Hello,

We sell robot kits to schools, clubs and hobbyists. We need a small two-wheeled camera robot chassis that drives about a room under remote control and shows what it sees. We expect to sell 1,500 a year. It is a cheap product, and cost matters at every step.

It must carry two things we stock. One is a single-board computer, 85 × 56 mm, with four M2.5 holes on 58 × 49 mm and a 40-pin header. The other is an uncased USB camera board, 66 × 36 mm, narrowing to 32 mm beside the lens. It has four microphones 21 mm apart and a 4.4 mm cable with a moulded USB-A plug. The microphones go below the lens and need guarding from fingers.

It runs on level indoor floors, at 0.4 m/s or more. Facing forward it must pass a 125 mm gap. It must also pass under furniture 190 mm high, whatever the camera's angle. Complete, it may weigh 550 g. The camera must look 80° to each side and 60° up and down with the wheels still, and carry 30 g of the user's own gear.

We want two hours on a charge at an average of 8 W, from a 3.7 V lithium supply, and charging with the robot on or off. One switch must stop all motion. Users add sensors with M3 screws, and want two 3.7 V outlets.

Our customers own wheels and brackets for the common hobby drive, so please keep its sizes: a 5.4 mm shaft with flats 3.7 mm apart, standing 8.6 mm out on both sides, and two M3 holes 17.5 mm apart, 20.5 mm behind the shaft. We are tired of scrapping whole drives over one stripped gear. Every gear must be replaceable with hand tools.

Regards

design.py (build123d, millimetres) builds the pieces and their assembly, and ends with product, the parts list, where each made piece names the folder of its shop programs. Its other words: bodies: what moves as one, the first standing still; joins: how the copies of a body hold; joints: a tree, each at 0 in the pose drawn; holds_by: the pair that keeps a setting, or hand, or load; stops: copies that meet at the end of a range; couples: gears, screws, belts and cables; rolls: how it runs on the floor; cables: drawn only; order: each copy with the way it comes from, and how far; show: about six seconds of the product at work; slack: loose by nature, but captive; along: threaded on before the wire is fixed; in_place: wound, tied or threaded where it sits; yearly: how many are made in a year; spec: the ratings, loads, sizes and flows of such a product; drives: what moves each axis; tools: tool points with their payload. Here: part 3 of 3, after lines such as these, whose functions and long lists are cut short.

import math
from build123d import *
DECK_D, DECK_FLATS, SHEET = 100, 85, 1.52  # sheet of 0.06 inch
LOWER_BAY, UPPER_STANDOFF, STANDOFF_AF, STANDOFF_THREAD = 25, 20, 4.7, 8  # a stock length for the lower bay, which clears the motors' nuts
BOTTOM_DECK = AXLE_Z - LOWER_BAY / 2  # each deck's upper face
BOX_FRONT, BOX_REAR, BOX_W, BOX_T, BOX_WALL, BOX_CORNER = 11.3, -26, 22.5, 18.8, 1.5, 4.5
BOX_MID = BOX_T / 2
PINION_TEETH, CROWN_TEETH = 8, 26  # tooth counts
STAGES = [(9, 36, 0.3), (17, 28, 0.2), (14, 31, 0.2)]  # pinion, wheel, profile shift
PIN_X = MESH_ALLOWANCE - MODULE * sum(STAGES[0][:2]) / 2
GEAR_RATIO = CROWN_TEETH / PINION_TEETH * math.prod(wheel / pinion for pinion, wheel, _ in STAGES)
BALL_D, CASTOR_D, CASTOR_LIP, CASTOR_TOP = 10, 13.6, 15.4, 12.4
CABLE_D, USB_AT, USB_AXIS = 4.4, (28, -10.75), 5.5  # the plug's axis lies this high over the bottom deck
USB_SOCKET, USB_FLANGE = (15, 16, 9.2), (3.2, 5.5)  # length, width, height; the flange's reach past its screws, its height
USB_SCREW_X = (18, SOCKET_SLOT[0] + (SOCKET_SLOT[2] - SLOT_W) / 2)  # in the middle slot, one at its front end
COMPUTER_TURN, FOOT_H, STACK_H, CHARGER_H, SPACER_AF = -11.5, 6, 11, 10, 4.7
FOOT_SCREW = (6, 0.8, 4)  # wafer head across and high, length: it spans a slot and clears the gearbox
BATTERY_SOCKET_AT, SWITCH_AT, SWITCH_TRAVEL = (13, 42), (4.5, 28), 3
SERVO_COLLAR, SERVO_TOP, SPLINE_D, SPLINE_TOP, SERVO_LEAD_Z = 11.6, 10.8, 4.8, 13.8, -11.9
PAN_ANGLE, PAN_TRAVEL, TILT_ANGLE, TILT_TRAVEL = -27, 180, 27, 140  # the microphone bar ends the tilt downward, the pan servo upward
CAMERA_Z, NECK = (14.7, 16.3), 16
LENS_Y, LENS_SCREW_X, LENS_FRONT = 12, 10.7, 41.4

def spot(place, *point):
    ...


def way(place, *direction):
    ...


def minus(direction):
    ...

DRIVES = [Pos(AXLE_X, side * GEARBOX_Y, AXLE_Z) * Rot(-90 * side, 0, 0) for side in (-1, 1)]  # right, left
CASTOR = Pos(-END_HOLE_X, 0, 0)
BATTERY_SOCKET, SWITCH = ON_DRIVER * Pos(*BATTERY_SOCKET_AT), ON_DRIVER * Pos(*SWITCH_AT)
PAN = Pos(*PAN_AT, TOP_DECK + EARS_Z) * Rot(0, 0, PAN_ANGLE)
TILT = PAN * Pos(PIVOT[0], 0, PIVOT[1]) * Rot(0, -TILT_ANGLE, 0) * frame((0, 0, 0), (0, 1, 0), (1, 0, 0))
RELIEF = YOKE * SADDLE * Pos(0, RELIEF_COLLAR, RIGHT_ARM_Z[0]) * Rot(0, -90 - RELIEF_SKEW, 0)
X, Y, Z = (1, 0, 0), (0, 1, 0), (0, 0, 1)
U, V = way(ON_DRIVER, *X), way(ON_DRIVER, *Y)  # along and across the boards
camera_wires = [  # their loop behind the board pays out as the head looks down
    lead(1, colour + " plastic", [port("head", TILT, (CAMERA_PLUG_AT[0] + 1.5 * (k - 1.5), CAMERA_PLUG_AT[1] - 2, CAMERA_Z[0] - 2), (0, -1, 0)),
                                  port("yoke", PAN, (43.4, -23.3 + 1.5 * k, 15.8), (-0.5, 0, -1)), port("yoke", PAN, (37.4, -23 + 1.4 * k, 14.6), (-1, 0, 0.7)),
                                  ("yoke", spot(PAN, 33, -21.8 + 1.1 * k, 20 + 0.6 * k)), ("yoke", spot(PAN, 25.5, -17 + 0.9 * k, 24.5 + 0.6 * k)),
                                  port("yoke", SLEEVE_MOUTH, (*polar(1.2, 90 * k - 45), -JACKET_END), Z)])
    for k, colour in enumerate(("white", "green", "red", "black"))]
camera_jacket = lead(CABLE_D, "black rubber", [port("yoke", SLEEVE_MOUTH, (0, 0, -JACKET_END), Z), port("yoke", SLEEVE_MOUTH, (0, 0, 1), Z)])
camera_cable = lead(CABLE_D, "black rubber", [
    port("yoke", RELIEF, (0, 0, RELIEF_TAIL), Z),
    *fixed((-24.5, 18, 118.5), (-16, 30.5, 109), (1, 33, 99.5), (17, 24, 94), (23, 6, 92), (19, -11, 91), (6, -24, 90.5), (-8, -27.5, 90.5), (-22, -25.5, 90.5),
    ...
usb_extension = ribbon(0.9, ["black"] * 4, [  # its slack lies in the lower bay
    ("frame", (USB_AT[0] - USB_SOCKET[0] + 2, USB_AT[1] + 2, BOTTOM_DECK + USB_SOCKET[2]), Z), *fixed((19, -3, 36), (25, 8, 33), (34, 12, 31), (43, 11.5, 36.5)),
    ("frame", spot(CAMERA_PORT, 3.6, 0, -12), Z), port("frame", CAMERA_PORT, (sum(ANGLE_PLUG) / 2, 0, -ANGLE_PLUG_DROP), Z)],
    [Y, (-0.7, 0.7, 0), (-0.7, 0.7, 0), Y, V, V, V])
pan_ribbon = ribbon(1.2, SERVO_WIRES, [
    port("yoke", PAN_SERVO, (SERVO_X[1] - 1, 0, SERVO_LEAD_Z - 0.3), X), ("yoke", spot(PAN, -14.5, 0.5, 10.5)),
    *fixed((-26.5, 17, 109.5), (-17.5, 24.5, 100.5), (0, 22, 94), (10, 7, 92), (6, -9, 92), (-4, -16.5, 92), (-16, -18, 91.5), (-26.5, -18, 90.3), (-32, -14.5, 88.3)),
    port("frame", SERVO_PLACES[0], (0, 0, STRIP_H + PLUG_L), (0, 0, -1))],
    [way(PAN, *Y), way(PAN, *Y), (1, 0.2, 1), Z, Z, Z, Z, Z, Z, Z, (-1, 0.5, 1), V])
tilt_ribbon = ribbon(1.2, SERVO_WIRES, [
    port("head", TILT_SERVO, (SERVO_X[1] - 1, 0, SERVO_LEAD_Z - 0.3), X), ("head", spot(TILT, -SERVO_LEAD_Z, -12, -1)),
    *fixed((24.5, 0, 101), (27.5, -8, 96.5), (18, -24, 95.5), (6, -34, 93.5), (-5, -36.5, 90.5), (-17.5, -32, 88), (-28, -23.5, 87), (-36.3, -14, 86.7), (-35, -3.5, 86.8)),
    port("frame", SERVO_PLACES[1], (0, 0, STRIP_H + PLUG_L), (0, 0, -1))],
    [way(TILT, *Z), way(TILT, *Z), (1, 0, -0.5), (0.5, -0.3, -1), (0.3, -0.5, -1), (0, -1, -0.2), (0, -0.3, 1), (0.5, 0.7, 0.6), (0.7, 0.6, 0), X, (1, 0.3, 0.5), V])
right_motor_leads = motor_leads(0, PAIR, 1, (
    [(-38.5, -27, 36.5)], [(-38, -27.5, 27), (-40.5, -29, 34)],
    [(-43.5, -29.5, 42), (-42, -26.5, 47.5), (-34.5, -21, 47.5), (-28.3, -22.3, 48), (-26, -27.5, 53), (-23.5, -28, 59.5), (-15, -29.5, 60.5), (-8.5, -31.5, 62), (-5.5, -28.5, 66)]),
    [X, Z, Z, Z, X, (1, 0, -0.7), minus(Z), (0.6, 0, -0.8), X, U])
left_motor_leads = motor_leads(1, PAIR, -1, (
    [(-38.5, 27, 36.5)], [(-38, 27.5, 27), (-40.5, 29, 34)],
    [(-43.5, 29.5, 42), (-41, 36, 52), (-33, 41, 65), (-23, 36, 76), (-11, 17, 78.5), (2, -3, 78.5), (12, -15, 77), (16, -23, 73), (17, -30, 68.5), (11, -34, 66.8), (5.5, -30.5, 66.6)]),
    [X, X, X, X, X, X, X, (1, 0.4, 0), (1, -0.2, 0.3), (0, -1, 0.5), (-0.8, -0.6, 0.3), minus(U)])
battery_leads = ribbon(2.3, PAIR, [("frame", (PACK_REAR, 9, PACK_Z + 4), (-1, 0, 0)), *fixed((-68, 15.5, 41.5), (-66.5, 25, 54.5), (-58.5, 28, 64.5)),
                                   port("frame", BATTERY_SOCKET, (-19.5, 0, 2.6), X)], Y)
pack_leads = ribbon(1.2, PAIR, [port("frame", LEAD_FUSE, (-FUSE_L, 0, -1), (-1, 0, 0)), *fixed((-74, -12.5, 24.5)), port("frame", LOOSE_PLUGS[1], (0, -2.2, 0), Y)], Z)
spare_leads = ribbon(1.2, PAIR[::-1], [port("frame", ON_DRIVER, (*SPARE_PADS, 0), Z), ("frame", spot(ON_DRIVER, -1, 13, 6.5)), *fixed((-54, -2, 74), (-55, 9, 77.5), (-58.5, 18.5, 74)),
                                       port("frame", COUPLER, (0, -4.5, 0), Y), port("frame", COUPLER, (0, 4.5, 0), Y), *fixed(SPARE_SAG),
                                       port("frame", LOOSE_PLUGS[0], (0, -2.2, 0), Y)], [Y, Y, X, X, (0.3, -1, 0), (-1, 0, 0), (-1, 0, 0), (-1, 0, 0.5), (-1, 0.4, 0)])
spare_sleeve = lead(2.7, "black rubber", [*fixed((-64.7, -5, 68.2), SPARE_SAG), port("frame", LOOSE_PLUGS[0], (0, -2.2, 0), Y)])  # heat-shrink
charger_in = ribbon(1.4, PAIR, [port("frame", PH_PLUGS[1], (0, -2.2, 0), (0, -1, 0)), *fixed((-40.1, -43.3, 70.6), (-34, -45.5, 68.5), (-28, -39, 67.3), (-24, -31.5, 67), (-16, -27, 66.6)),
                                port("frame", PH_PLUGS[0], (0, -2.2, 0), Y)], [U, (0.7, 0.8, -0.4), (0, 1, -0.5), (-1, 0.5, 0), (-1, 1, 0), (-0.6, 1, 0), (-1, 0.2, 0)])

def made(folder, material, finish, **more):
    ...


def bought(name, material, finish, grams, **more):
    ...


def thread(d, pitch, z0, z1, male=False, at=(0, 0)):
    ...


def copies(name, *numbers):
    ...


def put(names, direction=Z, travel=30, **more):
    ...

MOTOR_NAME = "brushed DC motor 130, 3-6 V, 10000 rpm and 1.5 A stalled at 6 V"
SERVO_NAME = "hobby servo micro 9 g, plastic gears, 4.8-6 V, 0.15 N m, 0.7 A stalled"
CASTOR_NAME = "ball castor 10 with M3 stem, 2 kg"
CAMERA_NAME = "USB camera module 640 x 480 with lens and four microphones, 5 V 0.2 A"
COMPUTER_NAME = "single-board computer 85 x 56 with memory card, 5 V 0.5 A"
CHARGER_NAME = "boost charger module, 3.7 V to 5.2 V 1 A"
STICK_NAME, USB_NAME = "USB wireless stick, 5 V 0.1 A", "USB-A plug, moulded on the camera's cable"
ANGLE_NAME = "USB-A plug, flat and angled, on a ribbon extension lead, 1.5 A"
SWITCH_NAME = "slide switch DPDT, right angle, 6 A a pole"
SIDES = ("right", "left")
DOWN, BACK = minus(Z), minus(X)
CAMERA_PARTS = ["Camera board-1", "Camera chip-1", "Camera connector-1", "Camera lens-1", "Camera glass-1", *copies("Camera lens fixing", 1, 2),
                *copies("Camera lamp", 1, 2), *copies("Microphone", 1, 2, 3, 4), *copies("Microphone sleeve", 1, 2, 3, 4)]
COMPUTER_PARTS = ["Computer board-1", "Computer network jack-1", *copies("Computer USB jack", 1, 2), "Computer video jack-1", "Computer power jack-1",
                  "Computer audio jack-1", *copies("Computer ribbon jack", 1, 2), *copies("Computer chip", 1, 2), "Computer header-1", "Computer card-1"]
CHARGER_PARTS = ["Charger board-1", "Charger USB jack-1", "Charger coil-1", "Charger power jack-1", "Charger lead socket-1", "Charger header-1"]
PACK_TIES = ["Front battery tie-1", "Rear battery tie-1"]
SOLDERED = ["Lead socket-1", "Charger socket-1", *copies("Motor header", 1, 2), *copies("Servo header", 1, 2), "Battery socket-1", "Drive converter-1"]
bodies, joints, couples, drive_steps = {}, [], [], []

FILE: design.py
for n, (side, at) in enumerate(zip(SIDES, DRIVES), 1):
    out, ahead, pair = way(at, *Z), way(at, *X), (2 * n - 1, 2 * n)
    train = [(f"{side} wheel", [f"Output gear-{n}", f"Wheel-{n}", f"Tyre-{n}", f"Wheel screw-{n}"], (0, 0, BOX_MID), Y),
             (f"{side} small gear", [f"Small gear-{n}"], (PIN_X, 0, BOX_MID), Y),
             (f"{side} large gear", [f"Large gear-{n}"], (0, 0, BOX_MID), Y),
             (f"{side} crown gear", [f"Crown gear-{n}"], (PIN_X, 0, BOX_MID), Y),
             (f"{side} rotor", [f"Motor pinion-{n}", f"Motor shaft-{n}"], (BOX_REAR, 0, BOX_MID), minus(ahead) if out[1] > 0 else ahead)]
    ratios = [-wheel_teeth / pinion_teeth for pinion_teeth, wheel_teeth, _ in STAGES[::-1]] + [CROWN_TEETH / PINION_TEETH]
    for name, members, point, axis in train:
        bodies[name] = members
        joints.append({"name": name, "type": "hinge", "on": "frame", "moves": name, "at": spot(at, *point), "axis": list(axis)})
    for slow, fast, ratio in zip(train, train[1:], ratios):
        couples.append({"follows": fast[0], "drive": slow[0], "ratio": ratio, "between": [fast[1][0], slow[1][0]]})
    drive_steps += [
        {"group": f"{side} motor", "steps": [{"put": [f"Motor can-{n}", f"Motor end cap-{n}", f"Motor shaft-{n}"]}, put(f"Motor pinion-{n}", ahead, 10)]},
        {"group": f"{side} wheel", "steps": [{"put": [f"Wheel-{n}"]}, put(f"Tyre-{n}", out, 12)]},
        {"group": f"{side} drive", "steps": [
            {"put": [f"Gearbox inner half-{n}"]},
            *[put(name, out, 40) for name in (f"Gear pin-{n}", f"Crown gear-{n}", f"Large gear-{n}", f"@{side} motor", f"Small gear-{n}", f"Output gear-{n}",
                                              f"Gearbox outer half-{n}", copies("Gearbox screw", *pair))],
            put(f"Motor strap-{n}", minus(ahead)), put(f"Motor plate-{n}", minus(out), 15), put(copies("Motor screw", *pair), minus(out)),
            put(copies("Nut", *pair), out, 10), put(f"@{side} wheel", out, 20), put(f"Wheel screw-{n}", out, 15)]}]

LEFTWARD, LOOK = way(PAN, *Y), way(TILT, *Z)

product = {
    "name": "Two-wheeled camera robot",
    "yearly": 1500,
    "pieces": {
        "Deck": made("deck", "aluminium 5052-H32", "black anodised"),
        "Motor plate": made("motor_plate", "aluminium 5052-H32", "black anodised"),
        "Gearbox inner half": made("gearbox_inner", "ABS", "#e8c41c plastic"),
        "Gearbox outer half": made("gearbox_outer", "ABS", "#e8c41c plastic"),
        "Crown gear": made("crown_gear", "PA6", "white plastic"),
        "Large gear": made("large_gear", "acetal (POM)", "white plastic"),
        "Small gear": made("small_gear", "PA6", "white plastic"),
        "Output gear": made("output_gear", "acetal (POM)", "white plastic"),
        "Motor strap": made("motor_strap", "PC", "clear", flexible=True),  # its legs spring 2 mm apart over the hooks
        "Wheel": made("wheel", "ABS", "black plastic"),
        "Tyre": made("tyre", "rubber NR", "black rubber"),
        "Head base": made("head_base", "ABS", "black plastic"),
        "Yoke right half": made("yoke_right", "ABS", "black plastic"),
        "Yoke left half": made("yoke_left", "ABS", "black plastic"),
        "Cradle": made("cradle", "ABS", "black plastic"),
        "Microphone bar": made("microphone_bar", "ABS", "black plastic"),
        "Driver board": made("driver_board", "FR4", "blue plastic"),
        # Screws and nuts in metal threads take a threadlocker that is safe for plastics
        "Deck screw": {"bought": "ISO7045 M3x6"},
        "Motor screw": {"bought": "ISO7045 M3x25"},
        "Board screw": {"bought": "ISO7045 M2.5x6"},
        "Spacer screw": bought("wafer head screw M2.5 x 4, head 6 x 0.8, cross recess", "steel", "zinc steel", 0.3, threads=[thread(2.5, 0.45, 0, -FOOT_SCREW[2], True)]),
        "Base screw": {"bought": "ISO7045 M2x6"},
        "Spline screw": {"bought": "ISO7045 M2x4"},
        "Gearbox screw": {"bought": "TAPPING 1.7x12"},
        "Wheel screw": {"bought": "TAPPING 2.2x9.5"},
        "Horn screw": {"bought": "TAPPING 1.7x6"},
        "Arm screw": {"bought": "TAPPING 1.2x4"},  # they keep the arm horn flat; its recess carries the torque
        "Yoke screw": {"bought": "TAPPING 2x14"},
        "Servo screw": {"bought": "TAPPING 2x8"},
        "Nut": {"bought": "ISO4032 M3"},
        "Base nut": {"bought": "ISO4032 M2"},
        "Gear pin": {"bought": "ISO2338 2x16"},
        "Lower standoff": bought("hexagon standoff M3 x 25, female-female, 4.7 across flats, brass", "brass", "brass", 3.3,
                                 threads=[thread(3, 0.5, 0, STANDOFF_THREAD), thread(3, 0.5, LOWER_BAY, LOWER_BAY - STANDOFF_THREAD)]),
        "Upper standoff": bought("hexagon standoff M3 x 20, female-female, 4.7 across flats, brass", "brass", "brass", 2.5,
                                 threads=[thread(3, 0.5, 0, STANDOFF_THREAD), thread(3, 0.5, UPPER_STANDOFF, UPPER_STANDOFF - STANDOFF_THREAD)]),
        "Standoff extension": bought("male-female hexagon standoff M3 x 20 + 6, 4.7 across flats, brass", "brass", "brass", 3.1,
                                     threads=[thread(3, 0.5, 0, -6, True), thread(3, 0.5, UPPER_STANDOFF, UPPER_STANDOFF - STANDOFF_THREAD)]),
        "Computer spacer": bought("hexagon standoff M2.5 x 6, female-female, 4.7 across flats, brass", "brass", "brass", 0.8, threads=[thread(2.5, 0.45, 0, FOOT_H)]),
        "Stacking spacer": bought("male-female hexagon standoff M2.5 x 11 + 4.5, 4.7 across flats, brass", "brass", "brass", 1.7,
                                  threads=[thread(2.5, 0.45, 0, -4.5, True), thread(2.5, 0.45, STACK_H, STACK_H - 6)]),
        "Charger spacer": bought("male-female hexagon standoff M2.5 x 10 + 6, 4.7 across flats, brass", "brass", "brass", 1.6,
                                 threads=[thread(2.5, 0.45, 0, -6, True), thread(2.5, 0.45, CHARGER_H, CHARGER_H - 6)]),
        "Motor can": bought(MOTOR_NAME, "steel", "zinc steel", 14.5),
        "Motor end cap": bought(MOTOR_NAME, "nylon", "black plastic", 1.5),
        "Motor shaft": bought(MOTOR_NAME, "steel", "steel", 0.9),
        "Motor pinion": bought("spur pinion, 8 teeth, module 0.5, for a 2 mm shaft", "pom", "white plastic", 0.06),
        "Castor cup": bought(CASTOR_NAME, "pom", "white plastic", 1.4),
        "Castor stem": bought(CASTOR_NAME, "brass", "brass", 1.1, threads=[thread(3, 0.5, BOTTOM_DECK - SHEET, BOTTOM_DECK + 3.5, True)]),
        "Castor ball": bought(CASTOR_NAME, "nylon", "white plastic", 0.6),
        "Battery": bought("lithium-ion pack of two 18650 cells in parallel, 3.7 V 6.0 Ah, 15 A, with protection board and thermistor", "lithium-ion cells in pvc", "#2a4a9c plastic", 96),
        "Battery tape": bought("double-sided foam tape 22 x 26 x 3", "foam", "black foam", 0.14),
        **{name: bought(f"cable tie 2.5 x {length}, nylon, 80 N", "pa66", "black plastic", grams, flexible=True) for name, length, grams in (
            ("Front battery tie", 160, 0.4), ("Rear battery tie", 160, 0.4), ("Relief tie", 100, 0.17), ("Deck tie", 100, 0.14))},
        "Edge guard": bought("edging strip for 1.5 mm sheet, 11 long", "rubber", "black rubber", 0.07),
        "Lead fuse": bought("resettable fuse 2 A 6 V, in line, wrapped in polyimide tape", "polymer in polyimide", "#5a3214 plastic", 0.25),
        "USB extension socket": bought("USB-A socket with a screw flange, moulded on a ribbon extension lead, 1.5 A", "pvc", "black plastic", 3.5,
                                       threads=[thread(3, 0.5, 0, USB_FLANGE[1], at=(x - USB_AT[0], -USB_AT[1])) for x in USB_SCREW_X]),
        "USB extension plug": bought(ANGLE_NAME, "pvc", "black plastic", 0.3),
        "USB extension shell": bought(ANGLE_NAME, "steel", "nickel", 1),
        "USB plug grip": bought(USB_NAME, "pvc", "black plastic", 3),
        "USB plug shell": bought(USB_NAME, "steel", "nickel", 1.3),
        "Ferrite": bought("ferrite sleeve 14 x 23, moulded on the camera's cable", "ferrite in pvc", "black plastic", 9),
        "Strain relief": bought("strain relief, moulded on the camera's cable", "pvc", "black plastic", 1.5),
        "Computer board": bought(COMPUTER_NAME, "glass epoxy board", "#1f8a5a plastic", 17),
        "Computer network jack": bought(COMPUTER_NAME, "steel", "nickel", 5),
        "Computer USB jack": bought(COMPUTER_NAME, "steel", "nickel", 4.5),
        "Computer video jack": bought(COMPUTER_NAME, "steel", "nickel", 1.8),
        "Computer power jack": bought(COMPUTER_NAME, "steel", "nickel", 0.3),
        "Computer audio jack": bought(COMPUTER_NAME, "nylon", "black plastic", 0.9),
        "Computer ribbon jack": bought(COMPUTER_NAME, "nylon", "black plastic", 0.5),
        "Computer chip": bought(COMPUTER_NAME, "epoxy", "black plastic", 0.5),
        "Computer header": bought(COMPUTER_NAME, "nylon", "black plastic", 2.4),
        "Computer card": bought(COMPUTER_NAME, "epoxy", "black plastic", 0.6),
        "Wireless stick": bought(STICK_NAME, "abs", "black plastic", 0.7),
        "Wireless stick plug": bought(STICK_NAME, "steel", "nickel", 1.3),
        "Charger board": bought(CHARGER_NAME, "glass epoxy board", "#1c3f8f plastic", 2.9),
        "Charger USB jack": bought(CHARGER_NAME, "steel", "nickel", 1.6),
        "Charger coil": bought(CHARGER_NAME, "ferrite", "dark grey plastic", 0.7),
        "Charger power jack": bought(CHARGER_NAME, "steel", "nickel", 0.3),
        "Charger lead socket": bought(CHARGER_NAME, "nylon", "black plastic", 0.3),
        "Charger header": bought(CHARGER_NAME, "nylon", "black plastic", 0.45),
        "Charger socket": bought("pin socket 1x8, 2.54 mm pitch, 7.5 high, 3 A a pin", "nylon", "black plastic", 0.6),
        "Drive converter": bought("step-up converter module, 3.0-4.2 V to 5 V 4 A", "glass epoxy board", "black plastic", 4.5),
        "Header socket": bought("HAT socket, 40 ways, 2.54 mm pitch, 3 A a pin", "nylon", "black plastic", 3),
        "Lead socket": bought("PH socket, 2 ways, side entry, 2 A", "nylon", "white plastic", 0.2),
        "Lead plug": bought("PH plug, 2 ways, keyed, 2 A", "nylon", "white plastic", 0.15),
        "Lead coupler": bought("in-line PH coupler, 2 ways, 2 A", "nylon", "black plastic", 0.3),
        "Motor header": bought("shrouded header, keyed, 2 ways, 2.54 mm pitch, angled, 3 A", "nylon", "black plastic", 0.3),
        "Motor plug": bought("crimp plug, keyed, 2 ways, 2.54 mm pitch, 3 A", "nylon", "black plastic", 0.3),
        "Servo header": bought("shrouded header, keyed, 3 ways, 2.54 mm pitch, straight, 3 A", "nylon", "black plastic", 0.4),
        "Servo plug": bought("servo plug, keyed, 3 ways, 2.54 mm pitch, 3 A", "nylon", "black plastic", 0.45),
        "Battery socket": bought("XT30 board socket, side entry, 15 A", "nylon", "yellow plastic", 1.2),
        "Battery plug": bought("XT30 plug, keyed, 15 A", "nylon", "yellow plastic", 1),
        "Main switch": bought(SWITCH_NAME, "steel", "zinc steel", 2),
        "Main switch lever": bought(SWITCH_NAME, "nylon", "black plastic", 0.15),
        "Servo case": bought(SERVO_NAME, "abs", "#1530b0 plastic", 8.3),

        "Servo output": bought(SERVO_NAME, "pom", "white plastic", 0.2, threads=[thread(2, 0.4, SPLINE_TOP, SPLINE_TOP - 4)]),
        "Cross horn": bought(SERVO_NAME, "pom", "white plastic", 0.3),
        "Arm horn": bought(SERVO_NAME, "pom", "white plastic", 0.25),
        "Camera board": bought(CAMERA_NAME, "glass epoxy board", "#2f8a55 plastic", 6),
        "Camera chip": bought(CAMERA_NAME, "epoxy", "black plastic", 0.4),
        "Camera connector": bought(CAMERA_NAME, "nylon", "white plastic", 0.2),
        "Camera lens": bought(CAMERA_NAME, "pc", "black plastic", 7,
                              threads=[thread(1.7, 0.35, 0, 3, at=(side * LENS_SCREW_X, 0)) for side in (1, -1)]),
        "Camera glass": bought(CAMERA_NAME, "glass", "clear", 0.13),
        "Camera lens fixing": bought(CAMERA_NAME, "steel", "steel", 0.15, threads=[thread(1.7, 0.35, 0, -4.4, True)]),
        "Camera lamp": bought(CAMERA_NAME, "epoxy", "clear", 0.1),
        "Microphone": bought(CAMERA_NAME, "aluminium", "dark grey paint", 0.25),
        "Microphone sleeve": bought(CAMERA_NAME, "rubber", "black rubber", 0.07),
    },
    "bodies": {
        "frame": ["Deck-1"],
        **bodies,
        "castor ball": ["Castor ball-1"],
        "switch lever": ["Main switch lever-1"],
        "yoke": ["Servo case-1", "Yoke right half-1", "Yoke left half-1", *copies("Yoke screw", 1, 2), "Arm horn-1", *copies("Arm screw", 1, 2),
                 "Servo output-2", "Spline screw-2", "Strain relief-1", "Relief tie-1"],
        "head": ["Cradle-1", "Servo case-2", *copies("Servo screw", 1, 2), *CAMERA_PARTS, "Microphone bar-1"],
    },
    "joins": [
        *[join for n in (1, 2) for join in (
            [f"Motor pinion-{n}", f"Motor shaft-{n}", "press"], [f"Tyre-{n}", f"Wheel-{n}", "press"],
            [f"Motor strap-{n}", f"Gearbox inner half-{n}", "snap"], [f"Motor strap-{n}", f"Gearbox outer half-{n}", "snap"],
            [f"Motor plug-{n}", f"Motor header-{n}", "press"], [f"Servo plug-{n}", f"Servo header-{n}", "press"],
            [f"Battery tape-{n}", "Deck-1", "glue"], ["Battery-1", f"Battery tape-{n}", "glue"])],
        *[[tie, name, "tie"] for tie in PACK_TIES for name in ("Battery-1", "Deck-1")], ["Lead fuse-1", "Battery-1", "solder"],
        ["Relief tie-1", "Strain relief-1", "tie"], ["Relief tie-1", "Yoke right half-1", "tie"], ["Deck tie-1", "Deck-3", "tie"], ["Edge guard-1", "Deck-3", "clamp"],
        ["USB plug shell-1", "USB extension socket-1", "press"], ["USB extension shell-1", "Computer USB jack-2", "press"],
        ["Wireless stick plug-1", "Computer USB jack-1", "press"], ["Battery plug-1", "Battery socket-1", "press"],
        ["Lead plug-1", "Lead socket-1", "press"], ["Lead plug-2", "Charger lead socket-1", "press"], ["Charger header-1", "Charger socket-1", "press"],
        *[[name, "Driver board-1", "solder"] for name in (*SOLDERED, "Header socket-1", "Main switch-1")],
        *[[name, "Computer board-1", "solder"] for name in COMPUTER_PARTS[1:]],
        *[[name, "Camera board-1", "solder"] for name in ("Camera chip-1", "Camera connector-1", *copies("Camera lamp", 1, 2), *copies("Microphone", 1, 2, 3, 4))],
        *[[f"Microphone sleeve-{n}", f"Microphone-{n}", "press"] for n in (1, 2, 3, 4)],
        ["Camera glass-1", "Camera lens-1", "glue"], ["Camera board-1", "Cradle-1", "snap"],
        *[["Microphone bar-1", name, "press"] for name in copies("Microphone sleeve", 1, 2, 3, 4)],
    ],
    "joints": [
        *joints,
        {"name": "pan", "type": "hinge", "on": "frame", "moves": "yoke", "at": spot(PAN, 0, 0, -SERVO_TOP), "axis": list(Z),
         "range": [-PAN_TRAVEL / 2 - PAN_ANGLE, PAN_TRAVEL / 2 - PAN_ANGLE]},
        {"name": "tilt", "type": "hinge", "on": "yoke", "moves": "head", "at": spot(TILT, 0, 0, 0), "axis": minus(LEFTWARD),
         "range": [-TILT_TRAVEL / 2 - TILT_ANGLE, TILT_TRAVEL / 2 - TILT_ANGLE]},
        {"name": "castor", "type": "ball", "on": "frame", "moves": "castor ball", "at": spot(CASTOR, 0, 0, BALL_D / 2), "axis": list(Z), "slack": True},
        {"name": "main switch", "type": "slide", "on": "frame", "moves": "switch lever", "at": spot(SWITCH, -3, 0, 3.3), "axis": minus(V),
         "range": [0, SWITCH_TRAVEL], "holds_by": ["Main switch lever-1", "Main switch-1"]},
    ],
    "stops": [{"joint": "main switch", "at": at, "between": ["Main switch lever-1", "Main switch-1"]} for at in (0, SWITCH_TRAVEL)],
    "couples": couples,
    # With the payload on, the castor lifts at 0.3 g, so the computer ramps the wheels' speed at 1 m/s2 when it starts, brakes and reverses; for level floors
    "drives": [  # on the 5 V rail: 8300 rpm and 2.3 mN m at the motor, 62 % through the gears
        *[{"joint": f"{side} wheel", "by": [f"Motor can-{n}", f"Motor shaft-{n}"], "rated": 0.02, "peak": 0.065, "speed": round(8300 * 6 / GEAR_RATIO)}
          for n, side in enumerate(SIDES, 1)],
        {"joint": "pan", "by": ["Servo output-1", "Servo case-1"], "rated": 0.05, "peak": 0.15, "speed": 500},
        {"joint": "tilt", "by": ["Servo output-2", "Servo case-2"], "rated": 0.05, "peak": 0.15, "speed": 500},
    ],
    "tools": [{"on": "Cradle-1", "at": spot(TILT, 0, LENS_Y, CAMERA_Z[1]), "payload_kg": 0.03}],
    "rolls": {"along": list(X), "wheels": [[f"{side} wheel", f"Tyre-{n}"] for n, side in enumerate(SIDES, 1)]},
    # Rails:
    #   battery 3.0-4.2 V, 11 A at most with the pack empty: pack (15 A), battery_leads, XT30, the driver board's 12 A fuse
    #   logic 5.2 V, 1 A: from before the switch by a 2 A fuse and charger_in to the boost charger, by its pin row back to the board,
    #     by the header to the computer, by its USB to stick and camera
    #   drives 5 V, 4 A: from behind the switch by the step-up converter on the driver board
    #   outlets 3.7 V, each with a 2 A fuse and the pack's polarity: spare_leads behind the switch, pack_leads on the pack
    # The main switch is the stop: it cuts the drives from pack and charger alike, and shuts the logic rail down by the charger's enable pin
    # Charging: by the charger's own socket, with the switch on or off
    # Wheel motors, 1.25 A stalled each: a DRV8837 bridge of 1.8 A each, its inputs pulled down; right_motor_leads and left_motor_leads; no encoders
    # Pan and tilt servos, 0.7 A stalled each: drive rail by a 1 A fuse each, pulses from GPIO 27 and 17, pan_ribbon and tilt_ribbon; their own potentiometers
    # Camera and microphones: camera_wires, camera_cable (tied to the yoke and to the top deck), and usb_extension to a USB jack of the computer
    "cables": [*battery_leads, *pack_leads, *spare_leads, spare_sleeve, *charger_in, *right_motor_leads, *left_motor_leads,
               *pan_ribbon, *tilt_ribbon, *camera_wires, camera_jacket, camera_cable, *usb_extension],
    "order": [
        *drive_steps,
        {"group": "middle deck", "steps": [
            {"put": ["Deck-2"]}, put(copies("Upper standoff", 1, 2, 3)), put(copies("Deck screw", 7, 8, 9), DOWN, 10),
            put(copies("Computer spacer", 1, 2, 3, 4), Z, 10), put(copies("Spacer screw", 1, 2, 3, 4), DOWN, 10)]},
        {"group": "driver", "steps": [
            {"put": ["Driver board-1"]}, put(SOLDERED, Z, 10), put(["Main switch-1", "Main switch lever-1"], Z, 10), put("Header socket-1", DOWN, 10),
            put("Lead plug-1", minus(V), 15), put(copies("Motor plug", 1, 2), minus(V), 20)]},
        {"group": "cradle", "steps": [
            {"put": ["Cradle-1"]}, put(["Servo case-2", "Servo output-2"], minus(LEFTWARD), 40), put(copies("Servo screw", 1, 2), minus(LEFTWARD), 20)]},
        {"group": "yoke", "steps": [  # the left half lies on the bench, and all else drops in from above
            {"put": ["Yoke left half-1"]}, put(["Servo case-1", "Servo output-1"], minus(LEFTWARD)), put("@cradle", minus(LEFTWARD), 50),
            put("Yoke right half-1", minus(LEFTWARD)), put(copies("Yoke screw", 1, 2), minus(LEFTWARD), 20), put("Arm horn-1", minus(LEFTWARD), 15),
            put([*copies("Arm screw", 1, 2), "Spline screw-2"], minus(LEFTWARD), 15)]},
        {"group": "edged deck", "steps": [{"put": ["Deck-3"]}, put("Edge guard-1", Y, 5)]},
        {"group": "top deck", "steps": [
            {"put": ["Head base-1"]}, put("Cross horn-1", Z, 15), put(copies("Horn screw", 1, 2, 3, 4), Z, 15), put(copies("Base screw", 1, 2), Z, 10), put("@yoke"),
            put("Spline screw-1", DOWN, 15), put("@edged deck", DOWN, 10), put(copies("Base nut", 1, 2), DOWN, 10)]},  # the yoke pans aside for the driver
        {"group": "camera", "steps": [{"put": CAMERA_PARTS}, put("Microphone bar-1", LOOK, 10)]},
        {"put": ["Deck-1"]},
        put(["Castor cup-1", "Castor stem-1", "Castor ball-1"], DOWN, 10), put("Nut-5", Z, 10),
        put(copies("Battery tape", 1, 2)), put("Battery-1"), {"put": PACK_TIES, "in_place": "tied"}, put("Lead fuse-1", BACK, 10),
        put("USB extension socket-1"), put(copies("Deck screw", 13, 14), DOWN, 10),
        put(copies("Lower standoff", 1, 2, 3)), put(copies("Deck screw", 1, 2, 3), DOWN, 10),
        put(["@right drive", "@left drive"], Z, 60),
        put("@middle deck", Z, 40), put(copies("Deck screw", 4, 5, 6), Z, 10),
        put(COMPUTER_PARTS, Z, 40), put(copies("Stacking spacer", 1, 2, 3, 4), Z, 20), put(["Wireless stick-1", "Wireless stick plug-1"], U, 15),
        put(["USB extension plug-1", "USB extension shell-1"], U, 15),
        put("@driver", Z, 20), put([*copies("Board screw", 1, 2, 3), "Charger spacer-1"], Z, 15),
        put(copies("Servo plug", 1, 2), Z, 15), put("Battery plug-1", minus(U), 15),
        put(CHARGER_PARTS, Z, 15), put("Board screw-4", Z, 10), put("Lead plug-2", minus(V), 10),  # its pin row clocks the charger, one screw keeps it down
        put(copies("Standoff extension", 1, 2, 3)), put("@top deck"), put(copies("Deck screw", 10, 11, 12), Z, 10),
        put("@camera", LOOK, 20), put("Strain relief-1", way(RELIEF, *Y), 15), {"put": ["Relief tie-1", "Deck tie-1"], "in_place": "tied"},
        put(["USB plug grip-1", "USB plug shell-1"], X, 40), put("Ferrite-1", X), put([*copies("Lead plug", 3, 4), "Lead coupler-1"], BACK),
    ],
    "show": [
        {"move": {"pan": -PAN_ANGLE, "tilt": -TILT_ANGLE}, "seconds": 0.8},
        {"move": {"roll": 150}, "seconds": 1.5},
        {"move": {"pan": 60 - PAN_ANGLE, "tilt": 50 - TILT_ANGLE}, "seconds": 1},
        {"move": {"pan": -60 - PAN_ANGLE, "tilt": -25 - TILT_ANGLE}, "seconds": 1.4},
        {"move": {"roll": 0, "pan": 0, "tilt": 0}, "seconds": 1.5},
    ],
    "spec": {"grams": 469, "volts": 3.7, "watts": 8, "run_hours": 2},
}
